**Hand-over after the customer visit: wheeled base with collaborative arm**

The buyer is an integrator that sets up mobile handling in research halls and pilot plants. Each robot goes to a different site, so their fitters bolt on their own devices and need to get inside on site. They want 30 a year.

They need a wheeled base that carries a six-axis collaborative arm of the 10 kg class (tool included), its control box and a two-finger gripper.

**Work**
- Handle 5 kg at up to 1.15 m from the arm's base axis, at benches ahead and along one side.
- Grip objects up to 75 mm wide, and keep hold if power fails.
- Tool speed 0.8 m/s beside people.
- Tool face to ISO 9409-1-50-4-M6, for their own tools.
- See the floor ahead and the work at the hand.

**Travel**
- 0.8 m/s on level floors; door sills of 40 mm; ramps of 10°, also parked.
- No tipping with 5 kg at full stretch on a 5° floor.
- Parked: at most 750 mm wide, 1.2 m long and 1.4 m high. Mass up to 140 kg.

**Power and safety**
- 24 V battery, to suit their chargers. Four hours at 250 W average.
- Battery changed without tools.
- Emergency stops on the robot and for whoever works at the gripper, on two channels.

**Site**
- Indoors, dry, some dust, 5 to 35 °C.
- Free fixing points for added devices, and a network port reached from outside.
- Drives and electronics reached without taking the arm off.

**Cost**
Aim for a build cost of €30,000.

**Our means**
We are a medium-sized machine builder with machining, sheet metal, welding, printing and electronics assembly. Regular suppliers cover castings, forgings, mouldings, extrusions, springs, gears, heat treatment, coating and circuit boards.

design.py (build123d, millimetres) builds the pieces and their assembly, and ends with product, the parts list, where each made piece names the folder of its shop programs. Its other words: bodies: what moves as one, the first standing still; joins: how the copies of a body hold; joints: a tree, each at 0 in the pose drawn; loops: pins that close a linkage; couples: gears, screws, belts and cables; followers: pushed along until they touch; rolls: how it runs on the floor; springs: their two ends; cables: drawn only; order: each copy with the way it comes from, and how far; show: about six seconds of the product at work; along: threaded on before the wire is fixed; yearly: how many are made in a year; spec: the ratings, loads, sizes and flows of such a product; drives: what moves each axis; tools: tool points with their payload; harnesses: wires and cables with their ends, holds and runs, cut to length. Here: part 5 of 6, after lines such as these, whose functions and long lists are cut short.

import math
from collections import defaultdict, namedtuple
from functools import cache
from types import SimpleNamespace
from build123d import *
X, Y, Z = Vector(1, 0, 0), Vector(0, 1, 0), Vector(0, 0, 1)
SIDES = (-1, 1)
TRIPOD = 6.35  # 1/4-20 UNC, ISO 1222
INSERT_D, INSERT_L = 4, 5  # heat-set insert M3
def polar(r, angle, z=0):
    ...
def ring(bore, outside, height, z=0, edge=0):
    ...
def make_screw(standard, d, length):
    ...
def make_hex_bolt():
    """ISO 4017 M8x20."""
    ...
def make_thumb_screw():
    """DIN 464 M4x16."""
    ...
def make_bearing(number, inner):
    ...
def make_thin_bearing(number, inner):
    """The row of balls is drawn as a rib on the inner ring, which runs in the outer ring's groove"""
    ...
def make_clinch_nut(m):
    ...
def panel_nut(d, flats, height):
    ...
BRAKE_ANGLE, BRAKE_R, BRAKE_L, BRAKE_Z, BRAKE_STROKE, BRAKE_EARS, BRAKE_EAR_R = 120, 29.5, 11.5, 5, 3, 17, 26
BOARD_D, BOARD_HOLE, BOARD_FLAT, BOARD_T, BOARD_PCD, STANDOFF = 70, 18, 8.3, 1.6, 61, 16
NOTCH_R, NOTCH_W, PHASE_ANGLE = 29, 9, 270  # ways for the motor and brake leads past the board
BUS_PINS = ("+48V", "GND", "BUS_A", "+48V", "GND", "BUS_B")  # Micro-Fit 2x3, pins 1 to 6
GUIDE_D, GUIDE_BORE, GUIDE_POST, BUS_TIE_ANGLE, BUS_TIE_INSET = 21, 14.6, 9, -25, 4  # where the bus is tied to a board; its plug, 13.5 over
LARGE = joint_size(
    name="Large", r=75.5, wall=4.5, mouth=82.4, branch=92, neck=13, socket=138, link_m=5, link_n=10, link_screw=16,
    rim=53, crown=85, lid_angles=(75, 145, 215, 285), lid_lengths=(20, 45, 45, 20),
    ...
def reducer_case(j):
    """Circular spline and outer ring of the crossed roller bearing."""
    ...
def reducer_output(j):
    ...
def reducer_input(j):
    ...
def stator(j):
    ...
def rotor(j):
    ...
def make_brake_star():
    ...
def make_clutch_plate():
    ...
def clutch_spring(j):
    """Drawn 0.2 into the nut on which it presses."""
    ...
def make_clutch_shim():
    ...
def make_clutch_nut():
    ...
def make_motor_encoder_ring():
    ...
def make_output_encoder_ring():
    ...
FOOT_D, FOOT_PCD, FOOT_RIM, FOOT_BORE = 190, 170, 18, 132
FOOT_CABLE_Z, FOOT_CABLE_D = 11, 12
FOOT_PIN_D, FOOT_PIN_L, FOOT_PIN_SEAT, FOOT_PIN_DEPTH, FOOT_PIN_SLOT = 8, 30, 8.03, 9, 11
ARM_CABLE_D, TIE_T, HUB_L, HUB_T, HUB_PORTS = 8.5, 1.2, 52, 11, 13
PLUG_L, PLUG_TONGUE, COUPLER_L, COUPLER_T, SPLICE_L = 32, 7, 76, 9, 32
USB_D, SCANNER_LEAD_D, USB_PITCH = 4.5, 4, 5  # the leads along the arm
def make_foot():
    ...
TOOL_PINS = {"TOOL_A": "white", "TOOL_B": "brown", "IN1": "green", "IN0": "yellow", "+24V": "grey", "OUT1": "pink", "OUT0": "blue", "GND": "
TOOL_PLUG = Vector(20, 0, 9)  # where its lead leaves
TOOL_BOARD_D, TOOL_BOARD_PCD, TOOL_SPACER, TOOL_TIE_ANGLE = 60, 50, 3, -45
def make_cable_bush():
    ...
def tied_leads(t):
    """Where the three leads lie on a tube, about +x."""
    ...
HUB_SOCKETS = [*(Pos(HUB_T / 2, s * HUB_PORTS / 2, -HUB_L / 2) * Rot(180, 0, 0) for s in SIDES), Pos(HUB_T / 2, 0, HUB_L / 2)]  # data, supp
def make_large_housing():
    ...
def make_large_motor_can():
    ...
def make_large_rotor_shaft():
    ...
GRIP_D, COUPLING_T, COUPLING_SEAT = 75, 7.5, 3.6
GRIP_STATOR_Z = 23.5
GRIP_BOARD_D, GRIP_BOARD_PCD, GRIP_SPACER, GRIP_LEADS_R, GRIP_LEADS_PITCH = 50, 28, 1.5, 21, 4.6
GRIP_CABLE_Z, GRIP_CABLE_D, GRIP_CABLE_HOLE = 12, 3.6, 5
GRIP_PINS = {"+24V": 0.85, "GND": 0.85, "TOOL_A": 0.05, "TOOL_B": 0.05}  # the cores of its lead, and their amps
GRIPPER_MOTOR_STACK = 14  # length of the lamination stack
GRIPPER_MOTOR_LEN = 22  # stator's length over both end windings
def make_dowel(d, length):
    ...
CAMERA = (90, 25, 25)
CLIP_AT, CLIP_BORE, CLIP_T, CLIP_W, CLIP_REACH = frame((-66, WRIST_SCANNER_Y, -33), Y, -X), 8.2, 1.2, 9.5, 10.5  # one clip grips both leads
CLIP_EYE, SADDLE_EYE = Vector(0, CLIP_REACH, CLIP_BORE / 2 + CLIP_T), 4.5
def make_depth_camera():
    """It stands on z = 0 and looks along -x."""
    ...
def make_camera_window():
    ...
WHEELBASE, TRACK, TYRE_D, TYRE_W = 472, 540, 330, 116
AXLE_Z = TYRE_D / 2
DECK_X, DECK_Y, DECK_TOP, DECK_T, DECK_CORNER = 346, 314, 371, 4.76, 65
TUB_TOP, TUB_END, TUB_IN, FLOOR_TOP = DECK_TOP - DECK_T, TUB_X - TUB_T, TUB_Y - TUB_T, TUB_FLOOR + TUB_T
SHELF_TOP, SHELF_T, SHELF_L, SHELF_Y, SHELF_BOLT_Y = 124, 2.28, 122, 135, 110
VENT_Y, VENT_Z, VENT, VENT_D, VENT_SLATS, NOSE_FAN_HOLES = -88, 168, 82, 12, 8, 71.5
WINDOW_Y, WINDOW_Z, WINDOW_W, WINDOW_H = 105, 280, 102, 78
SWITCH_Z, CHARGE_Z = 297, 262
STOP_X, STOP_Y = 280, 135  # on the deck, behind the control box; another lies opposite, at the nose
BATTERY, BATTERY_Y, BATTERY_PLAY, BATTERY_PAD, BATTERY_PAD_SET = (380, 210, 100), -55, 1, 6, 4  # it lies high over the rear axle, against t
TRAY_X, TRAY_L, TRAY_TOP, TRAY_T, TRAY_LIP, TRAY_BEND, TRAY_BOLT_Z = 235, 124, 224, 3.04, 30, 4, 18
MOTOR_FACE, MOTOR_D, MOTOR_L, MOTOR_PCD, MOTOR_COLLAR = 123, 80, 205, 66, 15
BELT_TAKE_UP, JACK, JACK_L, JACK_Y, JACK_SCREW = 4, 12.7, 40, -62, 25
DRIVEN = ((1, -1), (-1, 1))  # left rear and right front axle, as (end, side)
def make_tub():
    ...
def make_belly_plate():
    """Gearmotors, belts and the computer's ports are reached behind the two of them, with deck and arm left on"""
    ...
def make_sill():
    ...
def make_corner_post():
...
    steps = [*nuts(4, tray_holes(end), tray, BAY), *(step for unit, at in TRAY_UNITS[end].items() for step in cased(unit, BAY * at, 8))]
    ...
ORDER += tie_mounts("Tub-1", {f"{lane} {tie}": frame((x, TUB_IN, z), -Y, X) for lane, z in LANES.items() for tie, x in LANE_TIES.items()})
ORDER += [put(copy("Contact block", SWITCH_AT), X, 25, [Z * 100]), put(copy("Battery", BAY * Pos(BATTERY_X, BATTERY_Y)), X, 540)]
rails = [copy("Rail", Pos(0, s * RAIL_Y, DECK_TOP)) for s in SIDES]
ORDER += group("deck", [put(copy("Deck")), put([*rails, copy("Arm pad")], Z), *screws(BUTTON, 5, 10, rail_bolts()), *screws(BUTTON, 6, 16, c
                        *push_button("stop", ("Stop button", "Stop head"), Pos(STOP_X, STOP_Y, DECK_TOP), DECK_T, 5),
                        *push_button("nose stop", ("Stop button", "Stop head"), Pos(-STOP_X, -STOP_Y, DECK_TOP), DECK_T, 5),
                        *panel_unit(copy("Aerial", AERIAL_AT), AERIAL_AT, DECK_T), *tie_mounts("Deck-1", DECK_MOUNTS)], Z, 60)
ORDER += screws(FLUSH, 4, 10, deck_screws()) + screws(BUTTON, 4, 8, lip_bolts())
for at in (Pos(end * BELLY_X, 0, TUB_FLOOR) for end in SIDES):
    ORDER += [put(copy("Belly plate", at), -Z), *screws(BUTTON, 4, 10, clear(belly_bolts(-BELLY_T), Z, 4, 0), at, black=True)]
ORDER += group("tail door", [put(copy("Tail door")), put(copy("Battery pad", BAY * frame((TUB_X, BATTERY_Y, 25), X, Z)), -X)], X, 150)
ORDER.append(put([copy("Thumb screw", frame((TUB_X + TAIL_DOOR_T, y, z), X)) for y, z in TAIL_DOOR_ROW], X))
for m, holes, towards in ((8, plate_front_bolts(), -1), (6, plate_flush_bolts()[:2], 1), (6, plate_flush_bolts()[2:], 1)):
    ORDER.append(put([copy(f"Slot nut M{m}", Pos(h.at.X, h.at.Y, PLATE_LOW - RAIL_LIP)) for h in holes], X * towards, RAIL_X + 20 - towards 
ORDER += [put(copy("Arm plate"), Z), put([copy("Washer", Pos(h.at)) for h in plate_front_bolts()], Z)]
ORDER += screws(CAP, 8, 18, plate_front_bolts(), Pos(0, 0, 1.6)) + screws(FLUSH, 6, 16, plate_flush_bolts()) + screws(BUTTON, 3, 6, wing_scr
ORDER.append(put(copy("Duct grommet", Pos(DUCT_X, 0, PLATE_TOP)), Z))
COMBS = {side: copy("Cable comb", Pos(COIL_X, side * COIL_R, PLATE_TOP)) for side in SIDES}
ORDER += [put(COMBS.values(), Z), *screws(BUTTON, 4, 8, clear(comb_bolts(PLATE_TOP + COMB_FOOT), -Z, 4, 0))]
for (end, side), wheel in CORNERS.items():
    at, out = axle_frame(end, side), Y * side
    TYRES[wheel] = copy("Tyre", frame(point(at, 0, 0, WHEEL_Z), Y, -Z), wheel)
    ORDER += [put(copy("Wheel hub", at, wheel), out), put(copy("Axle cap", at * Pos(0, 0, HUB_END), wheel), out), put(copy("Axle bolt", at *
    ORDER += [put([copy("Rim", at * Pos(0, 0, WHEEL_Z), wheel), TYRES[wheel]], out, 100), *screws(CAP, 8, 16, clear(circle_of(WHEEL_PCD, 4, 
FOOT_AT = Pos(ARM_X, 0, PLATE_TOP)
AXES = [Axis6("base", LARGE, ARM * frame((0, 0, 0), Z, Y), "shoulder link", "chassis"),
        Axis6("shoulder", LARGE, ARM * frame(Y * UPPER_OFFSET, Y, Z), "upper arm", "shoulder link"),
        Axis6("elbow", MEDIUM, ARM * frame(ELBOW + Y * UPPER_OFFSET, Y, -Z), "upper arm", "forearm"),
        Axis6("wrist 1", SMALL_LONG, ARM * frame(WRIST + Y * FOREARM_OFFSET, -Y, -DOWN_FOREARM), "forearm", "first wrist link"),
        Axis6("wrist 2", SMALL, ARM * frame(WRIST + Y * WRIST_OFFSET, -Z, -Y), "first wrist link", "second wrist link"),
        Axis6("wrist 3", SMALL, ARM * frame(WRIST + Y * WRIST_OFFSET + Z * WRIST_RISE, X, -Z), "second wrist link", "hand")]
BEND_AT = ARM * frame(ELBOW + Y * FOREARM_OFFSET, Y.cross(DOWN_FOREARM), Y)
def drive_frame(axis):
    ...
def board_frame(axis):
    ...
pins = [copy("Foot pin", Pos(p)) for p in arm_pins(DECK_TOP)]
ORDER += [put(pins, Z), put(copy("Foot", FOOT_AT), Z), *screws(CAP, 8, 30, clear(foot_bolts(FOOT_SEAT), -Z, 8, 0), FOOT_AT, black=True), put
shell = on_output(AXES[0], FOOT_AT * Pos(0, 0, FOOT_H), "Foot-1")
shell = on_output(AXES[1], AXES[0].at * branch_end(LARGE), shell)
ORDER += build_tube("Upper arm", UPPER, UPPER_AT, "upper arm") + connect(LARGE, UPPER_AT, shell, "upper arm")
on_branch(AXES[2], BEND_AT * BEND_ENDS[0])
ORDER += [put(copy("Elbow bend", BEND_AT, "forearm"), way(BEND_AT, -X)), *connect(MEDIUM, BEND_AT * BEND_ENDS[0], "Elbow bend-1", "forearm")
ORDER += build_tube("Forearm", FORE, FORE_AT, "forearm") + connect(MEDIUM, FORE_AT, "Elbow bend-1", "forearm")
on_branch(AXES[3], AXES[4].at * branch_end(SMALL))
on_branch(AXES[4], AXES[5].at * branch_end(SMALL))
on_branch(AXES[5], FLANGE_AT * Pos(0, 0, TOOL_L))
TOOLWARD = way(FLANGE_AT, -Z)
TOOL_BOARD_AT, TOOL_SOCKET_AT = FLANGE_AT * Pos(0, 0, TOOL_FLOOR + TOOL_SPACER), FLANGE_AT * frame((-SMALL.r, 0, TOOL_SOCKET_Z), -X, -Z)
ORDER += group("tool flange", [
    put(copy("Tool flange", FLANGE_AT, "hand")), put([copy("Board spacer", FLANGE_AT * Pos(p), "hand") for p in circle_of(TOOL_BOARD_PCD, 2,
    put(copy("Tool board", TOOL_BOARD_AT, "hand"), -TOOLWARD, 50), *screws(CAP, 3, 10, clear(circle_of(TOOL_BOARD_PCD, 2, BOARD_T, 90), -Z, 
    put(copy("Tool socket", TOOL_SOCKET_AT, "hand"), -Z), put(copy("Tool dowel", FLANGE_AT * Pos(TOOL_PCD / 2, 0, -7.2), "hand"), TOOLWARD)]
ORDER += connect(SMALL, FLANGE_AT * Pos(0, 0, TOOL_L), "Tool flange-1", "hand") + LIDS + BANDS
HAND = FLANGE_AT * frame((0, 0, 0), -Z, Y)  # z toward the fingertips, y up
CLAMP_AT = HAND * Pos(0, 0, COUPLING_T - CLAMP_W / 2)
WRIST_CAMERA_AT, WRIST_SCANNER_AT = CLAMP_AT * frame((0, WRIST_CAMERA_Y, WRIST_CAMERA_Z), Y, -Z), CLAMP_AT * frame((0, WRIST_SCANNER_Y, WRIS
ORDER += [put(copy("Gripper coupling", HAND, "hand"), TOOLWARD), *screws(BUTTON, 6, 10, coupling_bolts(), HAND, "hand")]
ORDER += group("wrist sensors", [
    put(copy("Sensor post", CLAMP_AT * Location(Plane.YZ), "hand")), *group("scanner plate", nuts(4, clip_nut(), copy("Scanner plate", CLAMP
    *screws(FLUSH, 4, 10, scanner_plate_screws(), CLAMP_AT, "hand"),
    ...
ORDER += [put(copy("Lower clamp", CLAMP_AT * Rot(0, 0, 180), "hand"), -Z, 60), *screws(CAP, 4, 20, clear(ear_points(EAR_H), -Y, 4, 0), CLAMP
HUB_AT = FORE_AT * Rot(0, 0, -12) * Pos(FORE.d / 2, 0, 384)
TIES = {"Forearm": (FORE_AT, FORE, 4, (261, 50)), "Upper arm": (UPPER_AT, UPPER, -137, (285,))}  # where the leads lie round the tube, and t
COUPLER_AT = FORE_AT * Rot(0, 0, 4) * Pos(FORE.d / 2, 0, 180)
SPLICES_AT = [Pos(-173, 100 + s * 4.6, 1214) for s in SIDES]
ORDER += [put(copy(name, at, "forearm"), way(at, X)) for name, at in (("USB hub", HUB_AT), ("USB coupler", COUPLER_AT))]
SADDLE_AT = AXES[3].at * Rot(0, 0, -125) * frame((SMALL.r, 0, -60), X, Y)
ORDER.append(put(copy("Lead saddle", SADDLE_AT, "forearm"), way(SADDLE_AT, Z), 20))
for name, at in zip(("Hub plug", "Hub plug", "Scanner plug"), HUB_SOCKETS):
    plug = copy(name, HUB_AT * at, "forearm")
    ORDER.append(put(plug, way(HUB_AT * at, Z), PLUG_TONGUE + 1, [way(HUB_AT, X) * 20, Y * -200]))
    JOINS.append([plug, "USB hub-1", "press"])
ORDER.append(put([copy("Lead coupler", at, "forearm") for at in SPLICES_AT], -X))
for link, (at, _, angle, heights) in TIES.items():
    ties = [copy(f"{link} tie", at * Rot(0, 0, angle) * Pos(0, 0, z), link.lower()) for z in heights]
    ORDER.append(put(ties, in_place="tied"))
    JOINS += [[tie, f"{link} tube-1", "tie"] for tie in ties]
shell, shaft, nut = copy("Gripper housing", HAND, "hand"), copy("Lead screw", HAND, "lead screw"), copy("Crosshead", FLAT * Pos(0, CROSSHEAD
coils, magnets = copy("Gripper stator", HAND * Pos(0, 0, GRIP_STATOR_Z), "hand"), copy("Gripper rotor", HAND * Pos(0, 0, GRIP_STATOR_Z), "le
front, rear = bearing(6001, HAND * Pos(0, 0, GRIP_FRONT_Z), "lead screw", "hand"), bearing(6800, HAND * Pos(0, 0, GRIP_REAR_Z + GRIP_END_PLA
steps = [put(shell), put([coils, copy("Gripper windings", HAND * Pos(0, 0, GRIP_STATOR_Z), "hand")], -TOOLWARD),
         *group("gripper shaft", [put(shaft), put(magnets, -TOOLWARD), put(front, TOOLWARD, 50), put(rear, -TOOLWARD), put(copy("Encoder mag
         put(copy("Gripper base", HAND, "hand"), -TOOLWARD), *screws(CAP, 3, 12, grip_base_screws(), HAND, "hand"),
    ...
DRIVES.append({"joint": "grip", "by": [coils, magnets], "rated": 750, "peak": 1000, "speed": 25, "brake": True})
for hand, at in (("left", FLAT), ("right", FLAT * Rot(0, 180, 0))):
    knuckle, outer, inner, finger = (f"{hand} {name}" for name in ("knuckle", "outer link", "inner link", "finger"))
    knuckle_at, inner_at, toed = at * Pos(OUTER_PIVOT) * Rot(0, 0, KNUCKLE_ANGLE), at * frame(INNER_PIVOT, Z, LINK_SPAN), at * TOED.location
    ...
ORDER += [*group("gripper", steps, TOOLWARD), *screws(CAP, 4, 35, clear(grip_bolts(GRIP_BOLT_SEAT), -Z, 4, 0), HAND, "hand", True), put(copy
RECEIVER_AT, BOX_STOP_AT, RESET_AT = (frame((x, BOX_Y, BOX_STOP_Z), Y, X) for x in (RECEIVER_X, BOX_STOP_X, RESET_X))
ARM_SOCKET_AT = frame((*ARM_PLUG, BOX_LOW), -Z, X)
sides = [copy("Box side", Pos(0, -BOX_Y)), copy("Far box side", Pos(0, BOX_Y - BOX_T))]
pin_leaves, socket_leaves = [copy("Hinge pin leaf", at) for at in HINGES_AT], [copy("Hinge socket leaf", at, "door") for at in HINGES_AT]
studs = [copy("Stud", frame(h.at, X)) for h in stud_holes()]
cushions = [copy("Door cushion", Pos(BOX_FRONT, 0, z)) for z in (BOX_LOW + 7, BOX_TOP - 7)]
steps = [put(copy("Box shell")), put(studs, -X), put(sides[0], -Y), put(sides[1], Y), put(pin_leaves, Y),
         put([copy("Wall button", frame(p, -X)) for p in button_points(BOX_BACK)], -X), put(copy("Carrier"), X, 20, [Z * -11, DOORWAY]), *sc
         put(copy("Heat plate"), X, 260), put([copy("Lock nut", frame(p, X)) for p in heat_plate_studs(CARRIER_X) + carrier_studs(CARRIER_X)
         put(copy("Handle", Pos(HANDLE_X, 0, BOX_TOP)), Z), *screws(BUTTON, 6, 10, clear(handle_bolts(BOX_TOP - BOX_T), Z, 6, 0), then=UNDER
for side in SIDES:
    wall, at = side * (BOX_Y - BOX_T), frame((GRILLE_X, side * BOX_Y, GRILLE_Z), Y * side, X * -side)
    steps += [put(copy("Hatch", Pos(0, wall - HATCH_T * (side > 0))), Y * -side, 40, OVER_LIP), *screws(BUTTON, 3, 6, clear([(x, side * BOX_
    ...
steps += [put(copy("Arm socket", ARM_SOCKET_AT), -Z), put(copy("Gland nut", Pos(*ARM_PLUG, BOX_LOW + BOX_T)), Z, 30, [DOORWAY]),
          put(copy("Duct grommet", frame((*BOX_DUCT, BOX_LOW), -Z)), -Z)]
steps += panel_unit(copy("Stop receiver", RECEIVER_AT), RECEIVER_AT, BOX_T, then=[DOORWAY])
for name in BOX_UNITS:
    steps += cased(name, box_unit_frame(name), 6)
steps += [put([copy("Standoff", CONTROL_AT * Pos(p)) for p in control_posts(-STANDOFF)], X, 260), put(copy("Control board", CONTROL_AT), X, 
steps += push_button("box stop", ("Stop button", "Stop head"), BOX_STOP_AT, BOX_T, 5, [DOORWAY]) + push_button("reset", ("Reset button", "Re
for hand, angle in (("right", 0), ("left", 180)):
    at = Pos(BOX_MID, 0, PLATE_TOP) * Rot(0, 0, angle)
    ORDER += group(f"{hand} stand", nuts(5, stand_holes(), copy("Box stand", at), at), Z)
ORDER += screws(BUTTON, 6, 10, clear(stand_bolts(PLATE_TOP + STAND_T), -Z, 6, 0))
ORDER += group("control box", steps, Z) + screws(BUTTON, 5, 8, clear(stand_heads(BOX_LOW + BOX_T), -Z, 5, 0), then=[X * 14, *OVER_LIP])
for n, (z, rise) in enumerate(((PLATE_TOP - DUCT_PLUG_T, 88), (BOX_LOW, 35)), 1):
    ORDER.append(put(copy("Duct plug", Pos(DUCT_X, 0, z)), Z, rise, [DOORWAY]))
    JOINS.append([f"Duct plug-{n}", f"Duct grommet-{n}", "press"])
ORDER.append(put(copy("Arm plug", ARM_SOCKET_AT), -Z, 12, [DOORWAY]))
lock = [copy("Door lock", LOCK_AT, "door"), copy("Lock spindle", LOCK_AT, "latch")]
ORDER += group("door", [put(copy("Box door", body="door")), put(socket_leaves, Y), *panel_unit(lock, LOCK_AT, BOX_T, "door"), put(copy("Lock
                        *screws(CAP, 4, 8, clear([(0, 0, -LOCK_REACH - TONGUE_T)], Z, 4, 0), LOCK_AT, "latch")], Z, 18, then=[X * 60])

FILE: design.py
# ================================================================ wiring
# 24 V battery rail: LiFePO4 25.6 V with a 50 A fuse, through the main switch to the fuse block (16 mm2). Wheels and arm never work together, so it carries 42 A at most. From the fuse block:
#   40 A: contactor and wheel driver (10 mm2), which limits what it draws to 36 A. It feeds both gearmotors (20 A a phase, 29 A for 3 s; 4 mm2) and their brakes, and reads their Hall sensors
#   30 A: arm supply | 5 A: computer | 3 A: the wheel driver's logic, which charges its capacitors before the contactor closes | 1 A: nose fan
# The charge socket goes straight to the battery's charge port, past the main switch; a plug in it bridges the pilot contacts, and so inhibits the wheel driver.
# 48 V: the arm supply feeds the control board (J1), which makes its own 24 V, 1 A, for the stop circuits, the contactor's coil, the radio receiver, the box fan and the user's terminals.
# 48 V arm bus (J2): two switches in series on the control board, which trip above 7.5 A without end or 13 A for seconds; its chopper (J3) gives the brake resistor what the joints give back.
#   It runs with an RS-485 pair through the screened arm cable, and from board to board through each hollow joint in two wires a pole, of which the thinnest bear 8 A together.
#   Each drive board feeds its own motor (J3) and brake solenoid (J4), and carries the heads of both its encoders. Its controller and its monitor each read the joint's angle
#   with a head of their own and report it in counted, checksummed frames; the control board's safety unit compares them, and stops the robot if they differ or one stays out.
# 24 V tool rail: tool board, 1 A, through the M8 socket to the gripper board, which drives the gripper's motor (J2) and reads the magnet in its shaft.
# 5 V: the computer's USB ports, to both cameras and both scanners.
# Stop buttons, at both ends of the deck, on the control box and on the radio sender that whoever works at the tool wears: two channels from each to the safety unit, with the deck's two in series.
#   A lost radio link counts as a stop. The unit halts wheels and arm on their ramps, then cuts the arm bus,
#   drops the contactor and takes the wheel driver's torque off; all brakes close. Only the reset button starts them again, and only if the contactor's mirror contact has closed.
HARNESSES = []


def end(on, by, at, out, row=None, place=HERE, **words):
    return {"on": on, "by": by, "at": point(place, at), "out": way(place, out), **({"row": way(place, row)} if row else {}), **words}


def route(*stops, place=HERE):
    """A run through ends and holds, by their names, and the points between them."""
    return [s if isinstance(s, str) else point(place, s) for s in stops]


def harness(name, after, ends, runs, covers=None, **words):
    """covers: one for all runs, or a list with one for each."""
    lengths, laid = iter(CUT_LENGTHS.get(name, ())), []
    for run, cover in zip(runs, covers if isinstance(covers, list) else [covers] * len(runs)):
        via = [part for s in run[:-1] for part in ((s, next(lengths, 0)) if isinstance(s, str) else (s,))] + run[-1:]
        laid.append({"via": via, "cover": cover} if cover else via)
    HARNESSES.append({"name": name, "after": after, "ends": ends, "runs": laid, **words})


def pair(a, b, size, amps, plus="+24V"):
    return [[plus, f"{a}.1", f"{b}.1", f"{size} red", amps], ["GND", f"{a}.2", f"{b}.2", f"{size} black", amps]]


def ready_made(name, after, kind, d, a, b, stops, amps=0.5, **words):
    harness(name, after, {"a": a, "b": b}, [route("a", *stops, "b")], cables=[{"kind": kind, "d": d, "from": "a", "to": "b", "amps": amps}], **words)


def mounted(bundle, **mounts):
    """Ties on the mounts of these names."""
    return {tie: {"tie": MOUNTS[name][0], "at": point(MOUNTS[name][1], 0, 0, MOUNT_H + bundle / 2), "along": way(MOUNTS[name][1], X)} for tie, name in mounts.items()}


def lane(name, bundle):
    return mounted(bundle, **{tie: f"{name} {tie}" for tie in LANE_TIES})

CUT_LENGTHS = {  # free lengths from each end or hold to the next
    **{f"{axis.name} motor leads": [71 if n < 3 else 65] for n, axis in enumerate(AXES)}, **{f"{axis.name} brake leads": [37] for axis in AXES},
    "Bus from base": [45, 440, 37], "Bus from shoulder": [45, 155, 330, 145, 45], "Bus from elbow": [37, 310, 325, 125], "Bus from wrist 1": [37, 265, 45], "Bus from wrist 2": [37, 265, 45],
    "Bus from wrist 3": [37, 315, 70], "Tool socket leads": [33], "Gripper motor leads": [60], "Gripper lead": [150, 21], "Arm cable": [37, 265, 46, 205, *[349] * 7, 324, *[299] * 4, 275],
    "Arm socket leads": [175], "Box stop circuit": [355], "Reset leads": [380], "Radio stop circuit": [565], "48 V link": [120], "Brake resistor leads": [175], "Box fan leads": [135],
    "Battery leads": [70, 205, 145, 145, 180, 140], "Charge leads": [280, 145, 145, 205, 95], "Nose supply": [140, 145, 145, 175, 90, 205],
    "Wheel supply": [26], "Contactor link": [21], "Wheel return": [105], "Precharge lead": [105],
    "left rear wheel motor leads": [135, 125, 170, 71, 50, 70], "right front wheel motor leads": [290, 71, 50, 70],
    "Arm supply leads": [140, 430], "Wheel stop circuit": [520, 100, 120], "Deck stop circuit": [180, 500, 190, 215, 155], "Aerial lead": [190, 280, 200], "Service cable": [185, 155, 160],
    "Network cable": [215, 480], "Wheel driver USB": [245, 125], "Nose camera USB": [580], "Nose scanner USB": [545]}

# ---------------------------------------------------------------- inside the arm
for n, axis in enumerate(AXES, 1):
    j, at, drive = axis.size, board_frame(axis), f"Drive board-{n}"
    coils = next(d["by"][0] for d in DRIVES if d["joint"] == axis.name)
    winding, hole = j.stator + j.stack + j.coil - j.can_top - STANDOFF, j.lead_r
    harness(f"{axis.name} motor leads", f"@{axis.name} board",
            {"motor": end(coils, "lead", polar(hole, PHASE_ANGLE, winding), Z, X, at, pitch=j.lead_pitch), "drive": {"board": drive, "ref": "J3", "fitted_in_place": True}},
            [route("motor", *(polar(r, PHASE_ANGLE, z) for r, z in ((hole, -STANDOFF), (max(hole, 33.5), 1), (min(j.r - 8.5, 42), 15), (31, 24))), "drive", place=at)],
            wires=[[phase, f"motor.{k}", f"drive.{k}", f"AWG{j.gauge} PTFE flex {colour}", round(j.amps / math.sqrt(2), 1)] for k, (phase, colour) in enumerate(zip("UVW", ("blue", "yellow", "white")), 1)])
    harness(f"{axis.name} brake leads", f"@{axis.name} board",
            {"brake": end(f"Brake solenoid-{n}", "lead", polar(NOTCH_R + 3, BRAKE_ANGLE, 2 * BRAKE_Z - STANDOFF), Z, polar(1, BRAKE_ANGLE - 90), at, pitch=1.6), "drive": {"board": drive, "ref": "J4"}},
            [route("brake", polar(NOTCH_R + 3, BRAKE_ANGLE, 10), (-19.5, 23, 17), "drive", place=at)],
            wires=[["+48V", "brake.1", "drive.1", "AWG26 red", 0.05], ["BRAKE", "brake.2", "drive.2", "AWG26 blue", 0.05]])


BUS_D, BUS_KEY = 3.2, "both bus sockets have the same pins"
BUS_COLOURS = {"+48V": "red", "GND": "black", "BUS_A": "white", "BUS_B": "green"}  # in the order of the arm cable's cores


def guide_tie(n, **words):
    at = board_frame(AXES[n])
    return {"tie": f"Wire guide-{n + 1}", "at": point(at, 0, (GUIDE_BORE - BUS_D) / 2, GUIDE_POST - 3.5), "along": way(at, Z), **words}


def board_tie(board, at, d, angle):
    return {"tie": board, "at": point(at, polar(d / 2, angle, BOARD_T + BUS_D / 2)), "along": way(at, polar(1, angle - 90))}


def edge_tie(n, after):
    return {**board_tie(f"Drive board-{n + 1}", board_frame(AXES[n]), BOARD_D, BUS_TIE_ANGLE), "after": after}


def tube_ties(link):
    return mounted(BUS_D, near=f"{link} near", far=f"{link} far")


def bus_plug(n, ref, **words):
    return {"board": f"Drive board-{n + 1}" if n < len(AXES) else "Tool board-1", "ref": ref, "keyed": BUS_KEY, **words}


def over_board(n):
    """Between a board's middle plug and its wire guide."""
    return route((0, 14, 24), place=board_frame(AXES[n]))


def to_edge(n):
    """Between a board's side plug and the tie at its edge."""
    return route((30, 3, 23), (36, 1, 13), place=board_frame(AXES[n]))


def through_joint(n):
    j = AXES[n].size
    return route((0, 0, j.can_top), (0, 0, -j.web), place=drive_frame(AXES[n]))


def loose_turn(n):
    """From a board's edge down into the branch, where the bus takes a loose turn round the axis of the joint that is fitted there."""
    j = AXES[n].size
    x, r = j.branch - j.neck - 4, 0.3 * j.socket
    return route(*((x, p.X, p.Y) for p in (polar(r, 185), polar(r, 250), polar(r, 315), polar(0.9 * r, 20), polar(0.5 * r, 75))), place=AXES[n].at)


def bus_wires(a, b, gauge, amps, cores=False):
    """Fine-stranded wires that lie loose side by side; only the data pair is twisted. cores: at b they are spliced to the arm cable's."""
    wires = []
    for k, net in enumerate(BUS_PINS, 1):
        size, load = (26, 0.05) if net.startswith("BUS") else (gauge, amps / 2)
        wires.append([net, f"{a}.{k}", f"{b}.{list(BUS_COLOURS).index(net) + 1 if cores else k}", f"AWG{size} PTFE flex {BUS_COLOURS[net]}", load])
    return wires


# Each length of the bus has both its plugs when it is tied into its joint, tube or flange on the bench. As that goes onto the arm a cord draws the free plug through the
# neighbour, where it is plugged in and tied under the open lid; so a joint comes off again by two plugs and two ties.
# The ties on the two sides of a joint are 265 or more apart: a whole turn twists the wires by 1360 degrees a metre, and they bear 2990 (AWG22) and 3440 (AWG24).
BASE_ON, SHOULDER_ON, ELBOW_ON, *WRISTS_ON = (f"@{axis.name} joint" for axis in AXES)
BUS = [  # the bench step that it follows, the plug that it leaves, its way, the plug that it reaches, its holds, its gauge and its current
    ("@shoulder board", bus_plug(0, "J1", after=SHOULDER_ON), [*to_edge(0), "edge", *loose_turn(0), *through_joint(1)[::-1], "guide", *over_board(1)], bus_plug(1, "J2"),
     {"edge": edge_tie(0, SHOULDER_ON), "guide": guide_tie(1)}, 22, 6),
    (MOUNTS["Upper arm far"][0], bus_plug(1, "J1", after="@Upper arm tube"),
     [*to_edge(1), "edge", point(AXES[1].at, 62, -25, 24), "near", "far", point(AXES[2].at, 52, -22, 27), "next edge", *to_edge(2)[::-1]], bus_plug(2, "J1", after=ELBOW_ON),
     {"edge": edge_tie(1, "@Upper arm tube"), **tube_ties("Upper arm"), "next edge": edge_tie(2, ELBOW_ON)}, 22, 4.5),
    (MOUNTS["Forearm far"][0], bus_plug(2, "J2", after="@Forearm tube"),
     [*over_board(2), "guide", *through_joint(2), *route((45, 2, 0), (14, 14, 0), place=BEND_AT), "near", "far", point(AXES[3].at, 56, 0, 14), point(AXES[3].at, 39, 0, 25), to_edge(3)[0]],
     bus_plug(3, "J1", after=WRISTS_ON[0]), {"guide": guide_tie(2, after="@Forearm tube"), **tube_ties("Forearm")}, 24, 3),
    *((f"@{AXES[n].name} board", bus_plug(n, "J2"), [*over_board(n), "guide", *through_joint(n), *loose_turn(n + 1)[::-1], "edge", *to_edge(n + 1)[::-1]], bus_plug(n + 1, "J1", after=step),
       {"guide": guide_tie(n), "edge": edge_tie(n + 1, step)}, 24, amps) for n, step, amps in zip((3, 4), WRISTS_ON[1:], (2.2, 1.4))),
    ("Tool board-1", bus_plug(5, "J2", after="@tool flange"),
     [*over_board(5), "guide", *through_joint(5), *route(polar(18, 165, 27), polar(32, 125, 22), polar(34, 70, 16), polar(33, 15, 9), "edge", (-2, -30, 13), (0, -12, 25), place=TOOL_BOARD_AT)],
     bus_plug(6, "J1"), {"guide": guide_tie(5, after="@tool flange"), "edge": board_tie("Tool board-1", TOOL_BOARD_AT, TOOL_BOARD_D, TOOL_TIE_ANGLE)}, 24, 0.6)]
for axis, (after, a, stops, b, holds, gauge, amps) in zip(AXES, BUS):
    runs, covers = [["a", *stops, "b"]], None
    if "near" in holds:  # it is taped where it lies still in a tube
        k = next(k for k, stop in enumerate(stops) if isinstance(stop, str) and stop == "near")
        runs, covers = [["a", *stops[:k + 1]], ["near", "far"], [*stops[k + 1:], "b"]], [None, "tape", None]
    harness(f"Bus from {axis.name}", after, {"a": a, "b": b}, runs, covers, holds=holds, wires=bus_wires("a", "b", gauge, amps))
harness("Tool socket leads", "Tool socket-1",
        {"socket": end("Tool socket-1", "lead", (0, 0, -6), -Z, Y, TOOL_SOCKET_AT, pitch=0.9), "board": {"board": "Tool board-1", "ref": "J2", "fitted_in_place": True}},
        [route("socket", (-26, 0, 21), "board", place=TOOL_BOARD_AT)],
        wires=[[net, f"socket.{k}", f"board.{k}", f"AWG26 PTFE {colour}", 0.85 if net in ("+24V", "GND") else 0.05] for k, (net, colour) in enumerate(TOOL_PINS.items(), 1)])
harness("Gripper motor leads", "Gripper base-1",  # long enough to be soldered in before the board is screwed down
        {"motor": end("Gripper windings-1", "lead", (-GRIP_LEADS_R, 0, GRIP_STATOR_Z - (GRIPPER_MOTOR_LEN - GRIPPER_MOTOR_STACK) / 2), -Z, -Y, HAND, pitch=GRIP_LEADS_PITCH),
         "board": {"board": "Gripper board-1", "ref": "J2", "out": -TOOLWARD}},
        [route("motor", (-GRIP_LEADS_R, 0, 11), (-14, 0, 6.5), (-3, 3, 6), (0, 14, 6.5), "board", place=HAND)],
        wires=[[phase, f"motor.{k}", f"board.{k}", f"AWG22 PTFE flex {colour}", 3.1] for k, (phase, colour) in enumerate(zip("UVW", ("blue", "yellow", "white")), 1)])
harness("Gripper lead", "Gripper bush-1",  # it is threaded out through the bush before it gets its M8 plug
        {"plug": end("Tool socket-1", "M8 8", TOOL_PLUG + Z * 3, X, place=TOOL_SOCKET_AT, drawn="Tool plug-1", after="Tool plug-1", fitted_in_place=True), "gripper": {"board": "Gripper board-1", "ref": "J1"}},
        [route("plug", (1, -61, -6), (4, -72, 6), (4, -68, 16), (0, -49, GRIP_CABLE_Z), "bush", "gripper", place=HAND)],
        holds={"bush": {"by": "Gripper bush-1", "at": point(HAND, 0, 2.5 - GRIP_D / 2, GRIP_CABLE_Z), "along": Z}},
        cables=[{"kind": "4x0.14 flex cable", "d": GRIP_CABLE_D, "from": "plug", "to": "gripper",
                 "cores": [[net, str(list(TOOL_PINS).index(net) + 1), str(k), TOOL_PINS[net], amps] for k, (net, amps) in enumerate(GRIP_PINS.items(), 1)]}])

# ---------------------------------------------------------------- the arm cable, with its spare length coiled under the control box
SUPPLY_LOW = BOX_UNITS["Arm supply"][1] - UNITS["Arm supply"][0] / 2
BOX_DONE = "@control box"


def coil_point(row, level, angle):
    return X * COIL_X + polar(COIL_R + row * COIL_PITCH / 2, angle, PLATE_TOP + COIL_LOW + level * COIL_PITCH)


TURNS = [(1, k) for k in range(COIL_LEVELS)] + [(-1, k) for k in range(COIL_LEVELS - 1, 0, -1)]  # it climbs in the outer row and comes down in the inner
SEATS = [(row, level, side) for row, level in TURNS for side in (1, -1)][:-1]
coil_holds = {f"seat {n}": {"by": COMBS[side], "at": coil_point(row, level, 90 * side), "along": X * side} for n, (row, level, side) in enumerate(SEATS, 1)}
coil = ["seat 1"]
for n, ((row, level, side), (next_row, next_level, _)) in enumerate(zip(SEATS, SEATS[1:]), 2):
    coil += [*(coil_point(row + t * (next_row - row), level + t * (next_level - level), 90 * side - 180 * t) for t in (0.25, 0.5, 0.75)), f"seat {n}"]
harness("Arm cable", "Cable bush-1",  # it goes through the bush and gets its plug while the foot is still open
        {"drive": bus_plug(0, "J2", after=BASE_ON, fitted_in_place=True),
         "jacket": {"by": "strip", "at": point(FOOT_AT, 45, 0, FOOT_CABLE_Z), "along": X},
         "control": end("Arm socket-1", "M17 4", ARM_PLUG_EXIT, X, place=ARM_SOCKET_AT, drawn="Arm plug-1", after="Arm plug-1", fitted_in_place=True)},  # the screen ends on the plug's shell
        [["drive", *over_board(0), "guide", *through_joint(0), point(FOOT_AT, -12, 0, 40), point(FOOT_AT, 8, 0, 14), "jacket"],
         route("jacket", "bush", (28, 22, PLATE_TOP + 8), coil_point(1, 0, 135), *coil, (195, 70, PLATE_TOP + 35), (215, 15, PLATE_TOP + 52), (185, -45, PLATE_TOP + 68), "control")],
        holds={"guide": guide_tie(0, after=BASE_ON), "bush": {"by": "Cable bush-1", "at": point(FOOT_AT, FOOT_D / 2 - 4, 0, FOOT_CABLE_Z), "along": X}, **coil_holds},
        wires=bus_wires("drive", "jacket", 22, 7.5, cores=True),
        cables=[{"kind": "2x1.35 + 2x0.34 screened flex cable, twisted pair", "d": ARM_CABLE_D, "from": "jacket", "to": "control",
                 "cores": [["+48V", "1", "1", "red 1.35 mm2", 7.5], ["GND", "2", "2", "black 1.35 mm2", 7.5], ["BUS_A", "3", "3", "white 0.34 mm2", 0.05], ["BUS_B", "4", "4", "green 0.34 mm2", 0.05]]}])

# ---------------------------------------------------------------- in the control box
def control_plug(ref, **words):
    return {"board": "Control board-1", "ref": ref, "after": BOX_DONE, "keyed": "coding keys", **words}


def safety_plug(name, **words):
    return control_plug(TERMINALS[name][0], **words)


def before_plug(name, x):
    """A point in front of a safety terminal."""
    return x, CONTROL_Y + TERMINALS[name][1], CONTROL_Z + TERMINAL_ROW_Y - 2


def stop_cable(name, kind="4x0.25 cable"):
    cores = zip(TERMINALS[name][2], ("white", "brown", "green", "yellow", "pink", "grey"))
    return [{"kind": kind, "d": 4.6, "from": "stop", "to": "control", "cores": [[net, str(k), str(k), colour, 0.04] for k, (net, colour) in enumerate(cores, 1)]}]


harness("Arm socket leads", BOX_DONE, {"socket": end("Arm socket-1", "lead", (0, 0, -9), -Z, Y, ARM_SOCKET_AT, pitch=3.2), "control": control_plug("J2", fitted_in_place=True)},
        [route("socket", (100, -54, 570), (108, -48, 615), "control")], "twisted",
        wires=[[net + ">ARM" * (k == 1), f"socket.{k}", f"control.{k}", f"AWG{size} silicone {colour}", amps]
               for k, ((net, colour), size, amps) in enumerate(zip(BUS_COLOURS.items(), (16, 16, 22, 22), (7.5, 7.5, 0.05, 0.05)), 1)])
harness("Box stop circuit", BOX_DONE, {"stop": end("Stop button-3", "ferrule", (0, 0, -45), -Z, Y, BOX_STOP_AT, pitch=3.5), "control": safety_plug("box")},
        [route("stop", (140, 80, 628), (150, -40, 645), before_plug("box", 105), "control")], cables=stop_cable("box"))
harness("Reset leads", BOX_DONE, {"reset": end("Reset button-1", "ferrule", (0, 0, -45), -Z, Y, RESET_AT, pitch=3.5), "control": safety_plug("reset")},
        [route("reset", (178, 70, 626), (168, -50, 645), before_plug("reset", 110), "control")], "twisted",
        wires=[[net, f"reset.{k}", f"control.{k}", f"AWG22 {colour}", 0.02] for k, (net, colour) in enumerate(zip(TERMINALS["reset"][2], ("blue", "white")), 1)])
harness("Radio stop circuit", BOX_DONE, {"stop": end("Stop receiver-1", "lead", (0, 0, -PANEL_STUD), -Z, Y, RECEIVER_AT, pitch=1), "control": safety_plug("radio", fitted_in_place=True)},
        [route("stop", (85, 197, 605), (118, 192, 586), (152, 150, 590), (195, 20, 605), (180, -120, 630), before_plug("radio", 115), "control")], cables=stop_cable("radio", "6x0.14 cable"))
harness("48 V link", BOX_DONE, {"supply": end("Arm supply-1", "ferrule", (CARRIER_X + UNITS["Arm supply"][2], 5, 740), X, Y, pitch=8), "control": control_plug("J1")},
        [route("supply", (128, -22, 740), "control")], wires=pair("supply", "control", "2.5 mm2 silicone", 8, "+48V"))
harness("Brake resistor leads", BOX_DONE, {"resistor": end("Brake resistor-1", "lead", (46, -30, STUD_Z + UNITS["Brake resistor"][0] / 2), Z, Y, pitch=4), "control": control_plug("J3", fitted_in_place=True)},
        [route("resistor", (75, -26, 595), (110, -27, 630), (100, -36, 657), "control")],
        wires=[[net, f"resistor.{k}", f"control.{k}", "1.5 mm2 silicone white", 2] for k, net in enumerate(("ARM", "DUMP"), 1)])
harness("Box fan leads", BOX_DONE, {"fan": end("Box fan-1", "lead", (GRILLE_X + 65, BOX_T - BOX_Y + 25, GRILLE_Z - 45), Y, Z, pitch=1.6), "control": control_plug("J13")},
        [route("fan", (135, -180, 690), "control")], wires=pair("fan", "control", "AWG24", 0.13, "FAN+"))

# ---------------------------------------------------------------- in the tub
TUB_DONE = "Battery-1"  # before the deck goes on
PORT_X, SWITCH_BACK = UNITS["Computer"][0] / 2 - TRAY_X, SWITCH_DEPTH - TUB_END
BATTERY_SIDE, LINK_Z = BATTERY_Y + BATTERY[1] / 2, TRAY_TOP + 20


def on_top(unit, x, y, by="ferrule", **words):
    return end(f"{unit}-1", by, (x, y, TRAY_TOP + UNITS[unit][2]), Z, Y, **words)


def on_end(unit, side, y):
    """A terminal in the face that a unit on the rear tray turns to its neighbour."""
    return end(f"{unit}-1", "ferrule", (TRAY_UNITS[1][unit].position.X + side * UNITS[unit][unit == "Wheel driver"] / 2, y, LINK_Z), X * side)


def port(by, y, z):
    return end("Computer-1", by, (PORT_X, y, z), X, Y, keyed="like ports serve alike")


def duct(dx, y, top=BOX_LOW + 32):
    return [(DUCT_X + dx, y, z) for z in (TUB_TOP - 2, PLATE_TOP + 20, top)]


harness("Battery leads", TUB_DONE,
        {"battery": end("Battery-1", "SB50", (280, BATTERY_SIDE, 303), Y, X), "plus": on_top("Fuse block", 222, 160), "minus": on_top("Fuse block", 284, 125),
         "switch": end("Contact block-1", "ferrule", (SWITCH_BACK, WINDOW_Y, SWITCH_Z), X, Y, pitch=16)},
        [route("battery", (284, 114, 293), "minus"), route("battery", (255, 128, 308), (205, 172, 338), *LANE_TIES, (-205, 150, 320), "switch"), route("rear", (205, 180, 315), "plus")], holds=lane("battery", 13),
        wires=[["BATTERY", "battery.1", "switch.1", "16 mm2 silicone red", 42], ["+24V", "switch.2", "plus.1", "16 mm2 silicone red", 42], ["GND", "battery.2", "minus.1", "16 mm2 silicone black", 42]])
harness("Charge leads", TUB_DONE,
        {"battery": end("Battery-1", "XT60", (312, BATTERY_SIDE, 278), Y, X), "socket": end("Charge socket-1", "solder", (30 - TUB_END, WINDOW_Y, CHARGE_Z), X, Y, pitch=4.5),
         "driver": on_top("Wheel driver", 55, 170, "JST XH 2")},
        [route("battery", (305, 140, 282), (255, 186, 300), *LANE_TIES, (-220, 145, 275), "socket"), route("middle", (42, 180, 300), "driver")], "ties", holds=lane("charge", 7.2),
        wires=[*pair("socket", "battery", "2.5 mm2 silicone", 12, "CHARGE"), ["PILOT", "socket.3", "driver.1", "AWG24 white", 0.01], ["INHIBIT", "socket.4", "driver.2", "AWG24 blue", 0.01]])
harness("Nose supply", TUB_DONE,
        {"fuse": on_top("Fuse block", 250, 156, pitch=5), "computer": end("Computer-1", "pluggable 5.08 2", (-208, 15, 255), Y, X), "fan": end("Nose fan-1", "lead", (12 - TUB_END, VENT_Y + 28, VENT_Z + 40), Z, Y, pitch=1.6)},
        [route("fuse", (235, 180, 283), *LANE_TIES, (-215, 165, 250), "tray", "computer"), route("tray", (-275, 50, 232), (-312, -25, 230), "fan")], holds={**lane("nose", 4.8), **mounted(4.8, tray="computer")},
        wires=[*pair("fuse", "computer", "0.75 mm2 silicone", 2), ["+24V fan", "fuse.3", "fan.1", "AWG24 red", 0.1], ["GND", "fuse.4", "fan.2", "AWG24 black", 0.1]])
for name, a, b, y, net, size, amps in (("Wheel supply", "Fuse block", "Contactor", 135, "+24V", "10 mm2 silicone red", 36), ("Contactor link", "Contactor", "Wheel driver", 135, "WHEELS", "10 mm2 silicone red", 36),
                                       ("Wheel return", "Fuse block", "Wheel driver", 165, "GND", "10 mm2 silicone black", 36), ("Precharge lead", "Fuse block", "Wheel driver", 100, "+24V logic", "0.75 mm2 silicone red", 1)):
    harness(name, TUB_DONE, {"a": on_end(a, -1, y), "b": on_end(b, 1, y)}, [route("a", "b")], wires=[[net, "a.1", "b.1", size, amps]])
MOTOR_CORES = [*((phase, f"4 mm2 silicone {colour}", 20) for phase, colour in zip("UVW", ("blue", "yellow", "white"))), ("HOLD+", "AWG24 orange", 0.4), ("HOLD-", "AWG24 blue", 0.4),
               ("+5V", "AWG24 brown", 0.05), ("0V", "AWG24 white", 0.05), ("HALL A", "AWG24 green", 0.01), ("HALL B", "AWG24 yellow", 0.01), ("HALL C", "AWG24 grey", 0.01)]
for n, ((e, side), y, holds, stops) in enumerate(zip(DRIVEN, (145, 100), (mounted(12, rear="floor rear", front="floor front", lip="rear motor"), mounted(12, lip="front motor")), (
        ["rear", "front", (-66, 135, 150), "lip"], [(-130, -35, 160), (-78, 70, 175), "lip"])), 1):
    harness(f"{CORNERS[e, side]} motor leads", TUB_DONE,
            {"motor": end(f"Gearmotor-{n}", "lead", (e * (WHEELBASE / 2 - MOTOR_D / 2 + 5), side * (MOTOR_FACE - MOTOR_L + 18), AXLE_Z), X * -e, Y, pitch=2.5),
             "power": on_top("Wheel driver", -14, y, pitch=8), "signal": on_top("Wheel driver", 6, y, "JST XH 7", keyed="coloured sleeves")},
            [route("motor", *stops, "fork"), route("fork", "power"), route("fork", "signal")], "braid", holds={**holds, "fork": {"at": Vector(-38, y, 305), "along": X}},
            wires=[[f"{net} {n}", f"motor.{k}", f"power.{k}" if k <= 3 else f"signal.{k - 3}", size, amps] for k, (net, size, amps) in enumerate(MOTOR_CORES, 1)])
harness("Arm supply leads", TUB_DONE,
        {"fuse": on_top("Fuse block", 232, 94, pitch=7), "supply": end("Arm supply-1", "XT90", (84, 130, SUPPLY_LOW), -Z, Y, after=BOX_DONE)},
        [route("fuse", (238, 72, 322), "strap", *duct(0, 14), (128, 45, 556), (112, 90, 545), (90, 122, 552), "supply")], "braid",
        holds=mounted(11, strap="arm"), wires=pair("fuse", "supply", "6 mm2 silicone", 18))
harness("Wheel stop circuit", TUB_DONE,
        {"control": safety_plug("wheels"), "contactor": on_top("Contactor", 152, 135, "spade 4.8", pitch=9), "driver": on_top("Wheel driver", 80, 105, "pluggable 3.81 2")},
        [route("control", before_plug("wheels", 110), (160, -100, 605), (160, -15, 572), *duct(15.5, 9)[::-1], "fork"), route("fork", (148, 115, 328), "contactor"), route("fork", (100, 98, 320), "driver")], "sleeve",
        holds={"fork": {"at": Vector(140, 65, 338), "along": Y}},
        wires=[[net, f"control.{k}", to, f"AWG24 {colour}", amps] for k, (net, (to, colour, amps)) in enumerate(zip(TERMINALS["wheels"][2], (
            ("contactor.1", "orange", 0.3), ("contactor.2", "black", 0.3), ("contactor.3", "white", 0.02), ("contactor.4", "grey", 0.02), ("driver.1", "yellow", 0.02), ("driver.2", "brown", 0.02))), 1)])
# All that passes the duct has a plug at one end, so the deck lifts off with arm and control box on it.
DECK_DONE = MOUNTS["aerial front"][0]
harness("Deck stop circuit", DECK_DONE,  # each channel passes both buttons in series
        {"stop": end("Stop button-1", "ferrule", (STOP_X - 10.5, STOP_Y, DECK_TOP - 35), -X, Z, pitch=3.5),
         "nose": end("Stop button-2", "ferrule", (10.5 - STOP_X, -STOP_Y, DECK_TOP - 35), X, Z, pitch=3.5), "control": safety_plug("deck")},
        [route("stop", (245, 105, 348), (262, 30, 356), "deck", (180, -4, 340), *duct(16, -4), (146, -35, 568), (142, -95, 608), before_plug("deck", 102), "control"),
         route("deck", (190, -35, 346), (150, -80, 346), "middle", "front", (-200, -115, 352), (-240, -130, 342), "nose")], "sleeve",
        holds=mounted(4.2, deck="stop", middle="nose stop rear", front="nose stop front"),
        wires=[[net, a, b, f"AWG24 {colour}", 0.04] for net, a, b, colour in (
            ("TEST_A", "control.1", "stop.1", "white"), ("LINK_A", "stop.2", "nose.1", "blue"), ("DECK_A", "control.2", "nose.2", "brown"),
            ("TEST_B", "control.3", "stop.3", "green"), ("LINK_B", "stop.4", "nose.3", "grey"), ("DECK_B", "control.4", "nose.4", "yellow"))])
ready_made("Aerial lead", DECK_DONE, "coax", 2.5, end("Aerial-1", "lead", (0, 0, -PANEL_STUD), -Z, X, AERIAL_AT), {**port("SMA", -30, 260), "after": "@deck"},
           [(285, 25, 333), (268, -50, 348), "rear", "front", (-115, -26, 310)], 0.1, holds=mounted(2.5, rear="aerial rear", front="aerial front"))
ready_made("Service cable", TUB_DONE, "Cat6 slim patch cable", 4, end("Service socket-1", "RJ45", (0, 0, -SERVICE_DEPTH), -Z, Y, SERVICE_AT), port("RJ45", -5, 242),
           ["rear", "front", (-85, 18, 215)], 0.1, holds=mounted(4, rear="service rear", front="service front"))
ready_made("Network cable", TUB_DONE, "Cat6 slim patch cable", 4, port("RJ45", -102, 260), control_plug("J4", out=-Z),
           [(-65, -80, 328), "strap", (100, -40, 334), *duct(0, -15), (122, -45, 548), (95, -80, 548), (64, -78, 566)], 0.1, holds=mounted(4, strap="network"))
ready_made("Wheel driver USB", TUB_DONE, "USB cable", 3.5, port("USB-A", -60, 260), on_top("Wheel driver", 32, 100, "USB-C"), [(-62, -45, 330), (0, -25, 336), "strap", (28, 80, 328)], 0.1, holds=mounted(3.5, strap="driver"))
ready_made("Nose camera USB", TUB_DONE, "USB cable", 3.5, port("USB-A", -122, 260), end("Depth camera-1", "USB-C", (NOSE_CAMERA_X + 4, CAMERA[0] / 2, PERCH_TOP + CAMERA[1] / 2), Y, X),
           [(-100, -122, 290), (-150, -112, 325), (-280, -20, 294), (-315, 3, 274), (-345, 5, 264), (-368, 22, 247), (-374, 60, 242), (-405, 98, 232)], 0.4)
ready_made("Nose scanner USB", TUB_DONE, "USB cable", 3.5, port("USB-A", -142, 260), end("Nose scanner-1", "micro USB", (SCANNER_X + SCANNER_W / 2, 0, SHELF_TOP + 26), X, Y),
           [(-100, -146, 290), (-150, -136, 325), (-280, -35, 294), (-315, -8, 274), (-345, -8, 260), (-362, -10, 225), (-350, -4, 178)])

# ---------------------------------------------------------------- the wrist sensors' cables, tied on outside the arm
# They are ready-made USB leads. A loop on the arm plate, behind the foot, follows base and shoulder wherever the platform lets them go.
# At the wrist both are clamped on the scanner's plate and leave it sideways, 40 or more from the second wrist joint; the other holds are the saddle and the forearm's tie, so no plug is pulled.
# Between the holds the scanner's lead has 770 and the camera's 860, with the slack behind the wrist; a whole turn of any one wrist joint takes 630 and 720 at most
# With the sensors on, the safety unit holds wrist 1 to -25 ... 200, wrist 2 to -55 ... 90 and wrist 3 to 120 each way. All three together then take 760 at most,
# and the scanner, which would pass the second wrist joint by 2, stays a finger's 25 (ISO 13854) from it. The leads are not laid as harnesses
def lead(d, *stops):
    """A cable through (body, point)."""
    points = [Vector(p) for _, p in stops]
    ways = [((points[k + 1] - p).normalized() if k < len(points) - 1 else Vector()) + ((p - points[k - 1]).normalized() if k else Vector()) for k, p in enumerate(points)]
    return {"d": d, "finish": "black rubber", "through": [[body, p, w.normalized()] for (body, _), p, w in zip(stops, points, ways)]}


def on(body, place, *points):
    return [(body, point(place, p)) for p in points]


def tied(link, k, tie):
    at, t, angle, heights = TIES[link]
    return on(link.lower(), at * Rot(0, 0, angle), *(tied_leads(t)[k] + Z * (heights[tie] + along) for along in (12, -12)))


def to_elbow(k):
    """k counts the leads that lie side by side."""
    return [*tied("Forearm", k, 1), *on("forearm", Pos(0, USB_PITCH * (k - 1), 0), (-182, 55, 1122), (-183, 86, 1158))]


def to_computer(k):
    """Over the elbow, down behind the upper arm, round the loop and through the duct."""
    aside = Pos(0, USB_PITCH * (k - 1), 0)
    return [*on("forearm", aside, (-135, 106, 1256)), *on("upper arm", aside, (-62, 112, 1240), (-38, 120, 1160), (-50, 128, 1060)),
            *tied("Upper arm", k, 0), *on("upper arm", aside, (-52, 126, 800), (-30, 114, 690)),
            *on("chassis", Pos(USB_PITCH * (k - 1), 0, 0), (0, 140, 560), (5, 215, 440)), *on("chassis", Pos(0, 0, PLATE_TOP + USB_PITCH * (k + 0.6)), (-2, 258, 8), (-36, 240, 1), (-44, 200, 1), (-38, 160, 14)),
            *on("chassis", aside, (-15, 112, 450), (28, 76, 478), (85, 18, 468)), *on("chassis", Pos(polar(3, 120 * k)), *duct(-15, 0)[1::-1]),
            *on("chassis", aside, (105, -50, 334), (45, -125, 334), (-65, -122, 328)), *on("chassis", Pos(0, 20 * (k - 1), 0), (PORT_X + 60, -122, 240), (PORT_X, -122, 240))]


def from_hub(k, length):
    return on("forearm", HUB_AT * HUB_SOCKETS[k], (0, 0, length), (0, 0, length + 12))


def at_coupler(side):
    return on("forearm", COUPLER_AT, (COUPLER_T / 2, 0, side * COUPLER_L / 2))


def from_splice(n, side):
    return on("forearm", SPLICES_AT[n], (0, 0, side * SPLICE_L / 2), (0, 0, side * (SPLICE_L / 2 + 6)))


def in_clip(d, side):
    return on("hand", CLAMP_AT * CLIP_AT * Pos(CLIP_EYE), *((s * CLIP_W / 2, 0, side * (CLIP_BORE - d) / 2) for s in SIDES))


CABLES = [
    lead(SCANNER_LEAD_D, *on("hand", WRIST_SCANNER_AT, (-9, 38.5, 3), (-9, 44, 2.5)), *in_clip(SCANNER_LEAD_D, 1), *on("hand", HERE, (-360, 281, 856), (-330, 284, 861)),
         *on("second wrist link", HERE, (-282, 228, 860), (-276, 180, 842), (-271, 132, 820), (-262, 122, 784), (-246, 123, 752)),
         *on("first wrist link", HERE, (-220, 140, 712), (-196, 205, 704), (-200, 268, 680), (-212, 272, 622), (-208, 205, 594), (-204, 135, 612)),
         *on("forearm", SADDLE_AT, (32, 2, SADDLE_EYE + 4), (7, 0, SADDLE_EYE), (-7, 0, SADDLE_EYE)),
         *on("forearm", HERE, (-281, 106, 594), (-316, 107, 610), (-331, 96, 652), (-333, 55, 692)), *from_hub(2, PLUG_L / 2)[::-1]),
    *(lead(USB_D, *from_hub(n, PLUG_L), *tied("Forearm", 2 * n, 0), *on("forearm", COUPLER_AT, (1.5, 12 * s, 0)), *to_elbow(2 * n), *from_splice(n, -1)[::-1]) for n, s in enumerate(SIDES)),
    *(lead(USB_D, *from_splice(n, 1), *to_computer(2 * n)) for n in range(2)),
    lead(USB_D, *on("hand", WRIST_CAMERA_AT, (CAMERA[2] / 2, 30, 12), (19, 32, 13), (24, 43, 18), (26, 52, 28)), *in_clip(USB_D, -1), *on("hand", HERE, (-360, 285, 849), (-332, 297, 854)),
         *on("second wrist link", HERE, (-257, 282, 860), (-219, 266, 848), (-193, 252, 810), (-200, 256, 745)),
         *on("first wrist link", HERE, (-210, 284, 665), (-232, 290, 618), (-262, 268, 630), (-290, 229, 696), (-321, 201, 710), (-324, 160, 714), (-312, 132, 738)), *on("forearm", HERE, (-308, 85, 785)), *tied("Forearm", 1, 0), *at_coupler(1)),
    lead(USB_D, *at_coupler(-1), *to_elbow(1), *on("forearm", HERE, (-178, 112, 1200)), *to_computer(1))]

def placed(name, shape):
    return [place * shape for place in PLACES[name]]


if __name__ == "__main__":
    assembly = Compound(children=[
        *placed("Tub", make_tub()),  # Tub
        *placed("Clinch nut M4", make_clinch_nut(4)),  # Clinch nut M4
        *placed("Idle axle", make_idle_axle()),  # Idle axle
        *placed("Bearing housing", make_bearing_housing()),  # Bearing housing
        *placed("Axle seal", make_axle_seal()),  # Axle seal
        *placed("Inner ring 6005", make_bearing(6005, True)),  # Inner ring 6005
        *placed("Outer ring 6005", make_bearing(6005, False)),  # Outer ring 6005
        *placed("Key 20", make_key(20)),  # Key 20
        *placed("Key 32", make_key(32)),  # Key 32
        *placed("Idle pulley", make_pulley(False)),  # Idle pulley
        *placed("Nut ring", make_nut_ring()),  # Nut ring
        *placed("Black cap screw M6x20", make_screw(CAP, 6, 20)),  # Black cap screw M6x20
        *placed("Belt jack", make_belt_jack()),  # Belt jack
        *placed("Button screw M5x12", make_screw(BUTTON, 5, 12)),  # Button screw M5x12
        *placed("Jack screw", make_set_screw(JACK_SCREW)),  # Jack screw
        *placed("Set screw", make_set_screw(10)),  # Set screw
        *placed("Axle", make_axle()),  # Axle
        *placed("Pulley", make_pulley(True)),  # Pulley
        *placed("Belt", make_belt()),  # Belt
        *placed("Gearmotor", make_gearmotor()),  # Gearmotor
        *placed("Gearmotor output", make_gearmotor_output()),  # Gearmotor output
        *placed("Torque arm", make_torque_arm()),  # Torque arm
        *placed("Eye bush", make_eye_bush()),  # Eye bush
        *placed("Button screw M6x14", make_screw(BUTTON, 6, 14)),  # Button screw M6x14
        *placed("Motor anchor", make_motor_anchor()),  # Motor anchor
        *placed("Black cap screw M8x30", make_screw(CAP, 8, 30)),  # Black cap screw M8x30
        *placed("Button screw M6x16", make_screw(BUTTON, 6, 16)),  # Button screw M6x16
        *placed("Switch plate", make_switch_plate()),  # Switch plate
        *placed("Button screw M4x8", make_screw(BUTTON, 4, 8)),  # Button screw M4x8
        *placed("Button screw M4x6", make_screw(BUTTON, 4, 6)),  # Button screw M4x6
        *placed("Main switch", make_main_switch()),  # Main switch
        *placed("Switch knob", make_switch_knob()),  # Switch knob
        *placed("Panel nut", panel_nut(22, 26, 5)),  # Panel nut
        *placed("Charge socket", make_charge_socket()),  # Charge socket
        *placed("Socket bail", make_socket_bail()),  # Socket bail
        *placed("Nose grommet", make_nose_grommet()),  # Nose grommet
        *placed("Louvre", make_louvre()),  # Louvre
        *placed("Insert", ring(3, INSERT_D, INSERT_L, -INSERT_L)),  # Insert
        *placed("Nose fan", make_fan(80, NOSE_FAN_HOLES)),  # Nose fan
        *placed("Cap screw M3x35", make_screw(CAP, 3, 35)),  # Cap screw M3x35
        *placed("Shelf", make_shelf()),  # Shelf
        *placed("Button screw M4x12", make_screw(BUTTON, 4, 12)),  # Button screw M4x12
        *placed("Nose column", make_nose_column()),  # Nose column
        *placed("Button screw M4x10", make_screw(BUTTON, 4, 10)),  # Button screw M4x10
        *placed("Sensor perch", make_sensor_perch()),  # Sensor perch
        *placed("Perch grommet", make_perch_grommet()),  # Perch grommet
        *placed("Depth camera", make_depth_camera()),  # Depth camera
        *placed("Camera window", make_camera_window()),  # Camera window
        *placed("Camera screw", make_screw(BUTTON, TRIPOD, 9.5)),  # Camera screw
        *placed("Nose scanner", make_nose_scanner()),  # Nose scanner
        *placed("Scanner dome", make_scanner_dome()),  # Scanner dome
        *placed("Button screw M3x10", make_screw(BUTTON, 3, 10)),  # Button screw M3x10
        *placed("Service socket", make_service_socket()),  # Service socket
        *placed("Sill", make_sill()),  # Sill
        *placed("Corner post", make_corner_post()),  # Corner post
        *placed("Header", make_header()),  # Header
        *placed("Bumper", make_bumper()),  # Bumper
        *placed("Bumper stay", make_bumper_stay()),  # Bumper stay
        *placed("Bumper cap", make_bumper_cap()),  # Bumper cap
        *placed("Nose panel", make_nose_panel()),  # Nose panel
        *placed("Black button screw M4x10", make_screw(BUTTON, 4, 10)),  # Black button screw M4x10
        *placed("Cap screw M8x45", make_screw(CAP, 8, 45)),  # Cap screw M8x45
        *placed("Black button screw M5x12", make_screw(BUTTON, 5, 12)),  # Black button screw M5x12
        *placed("Tail panel", make_tail_panel()),  # Tail panel
        *placed("Tie mount", make_tie_mount()),  # Tie mount
        *placed("Front tray", make_front_tray()),  # Front tray
        *placed("Computer", cased_unit("Computer", 12)),  # Computer
        *placed("Rear tray", make_rear_tray()),  # Rear tray
        *placed("Wheel driver", cased_unit("Wheel driver")),  # Wheel driver
        *placed("Contactor", cased_unit("Contactor")),  # Contactor
        *placed("Fuse block", cased_unit("Fuse block")),  # Fuse block
        *placed("Battery pad", make_battery_pad()),  # Battery pad
        *placed("Battery strap", make_battery_strap()),  # Battery strap
        *placed("Contact block", make_contact_block()),  # Contact block
        *placed("Battery", make_battery()),  # Battery
        *placed("Rail", make_rail()),  # Rail
        *placed("Deck", make_deck()),  # Deck
        *placed("Arm pad", make_arm_pad()),  # Arm pad
        *placed("Button screw M5x10", make_screw(BUTTON, 5, 10)),  # Button screw M5x10
        *placed("Stop button", make_stop_button()),  # Stop button
        *placed("Stop head", make_stop_head()),  # Stop head
        *placed("Aerial", make_aerial()),  # Aerial
        *placed("Countersunk screw M4x10", make_screw(FLUSH, 4, 10)),  # Countersunk screw M4x10
        *placed("Belly plate", make_belly_plate()),  # Belly plate
        *placed("Tail door", make_tail_door()),  # Tail door
        *placed("Thumb screw", make_thumb_screw()),  # Thumb screw
        *placed("Slot nut M8", make_slot_nut(8)),  # Slot nut M8
        *placed("Slot nut M6", make_slot_nut(6)),  # Slot nut M6
        *placed("Arm plate", make_arm_plate()),  # Arm plate
        *placed("Washer", ring(8.4, 16, 1.6)),  # Washer
        *placed("Cap screw M8x18", make_screw(CAP, 8, 18)),  # Cap screw M8x18
        *placed("Countersunk screw M6x16", make_screw(FLUSH, 6, 16)),  # Countersunk screw M6x16
        *placed("Button screw M3x6", make_screw(BUTTON, 3, 6)),  # Button screw M3x6
        *placed("Duct grommet", make_duct_grommet()),  # Duct grommet
        *placed("Cable comb", make_cable_comb()),  # Cable comb
        *placed("Tyre", make_tyre()),  # Tyre
        *placed("Wheel hub", make_wheel_hub()),  # Wheel hub
        *placed("Axle cap", make_axle_cap()),  # Axle cap
        *placed("Axle bolt", make_hex_bolt()),  # Axle bolt
        *placed("Rim", make_rim()),  # Rim
        *placed("Cap screw M8x16", make_screw(CAP, 8, 16)),  # Cap screw M8x16
        *placed("Foot pin", make_dowel(FOOT_PIN_D, FOOT_PIN_L)),  # Foot pin
        *placed("Foot", make_foot()),  # Foot
        *placed("Cable bush", make_cable_bush()),  # Cable bush
        *placed("Large housing", make_large_housing()),  # Large housing
        *placed("Large reducer case", reducer_case(LARGE)),  # Large reducer case
        *placed("Large reducer output", reducer_output(LARGE)),  # Large reducer output
        *placed("Large reducer input", reducer_input(LARGE)),  # Large reducer input
        *placed("Large rotor shaft", make_large_rotor_shaft()),  # Large rotor shaft
        *placed("Large motor can", make_large_motor_can()),  # Large motor can
        *placed("Large stator", stator(LARGE)),  # Large stator
        *placed("Large rotor", rotor(LARGE)),  # Large rotor
        *placed("Inner ring 6806", make_thin_bearing(6806, True)),  # Inner ring 6806
        *placed("Outer ring 6806", make_thin_bearing(6806, False)),  # Outer ring 6806
        *placed("Inner ring R1212", make_thin_bearing("R1212", True)),  # Inner ring R1212
        *placed("Outer ring R1212", make_thin_bearing("R1212", False)),  # Outer ring R1212
        *placed("Clutch plate", make_clutch_plate()),  # Clutch plate
        *placed("Brake star", make_brake_star()),  # Brake star
        *placed("Clutch shim", make_clutch_shim()),  # Clutch shim
        *placed("Large clutch spring", clutch_spring(LARGE)),  # Large clutch spring
        *placed("Clutch nut", make_clutch_nut()),  # Clutch nut
        *placed("Motor encoder ring", make_motor_encoder_ring()),  # Motor encoder ring
        *placed("Output encoder ring", make_output_encoder_ring()),  # Output encoder ring
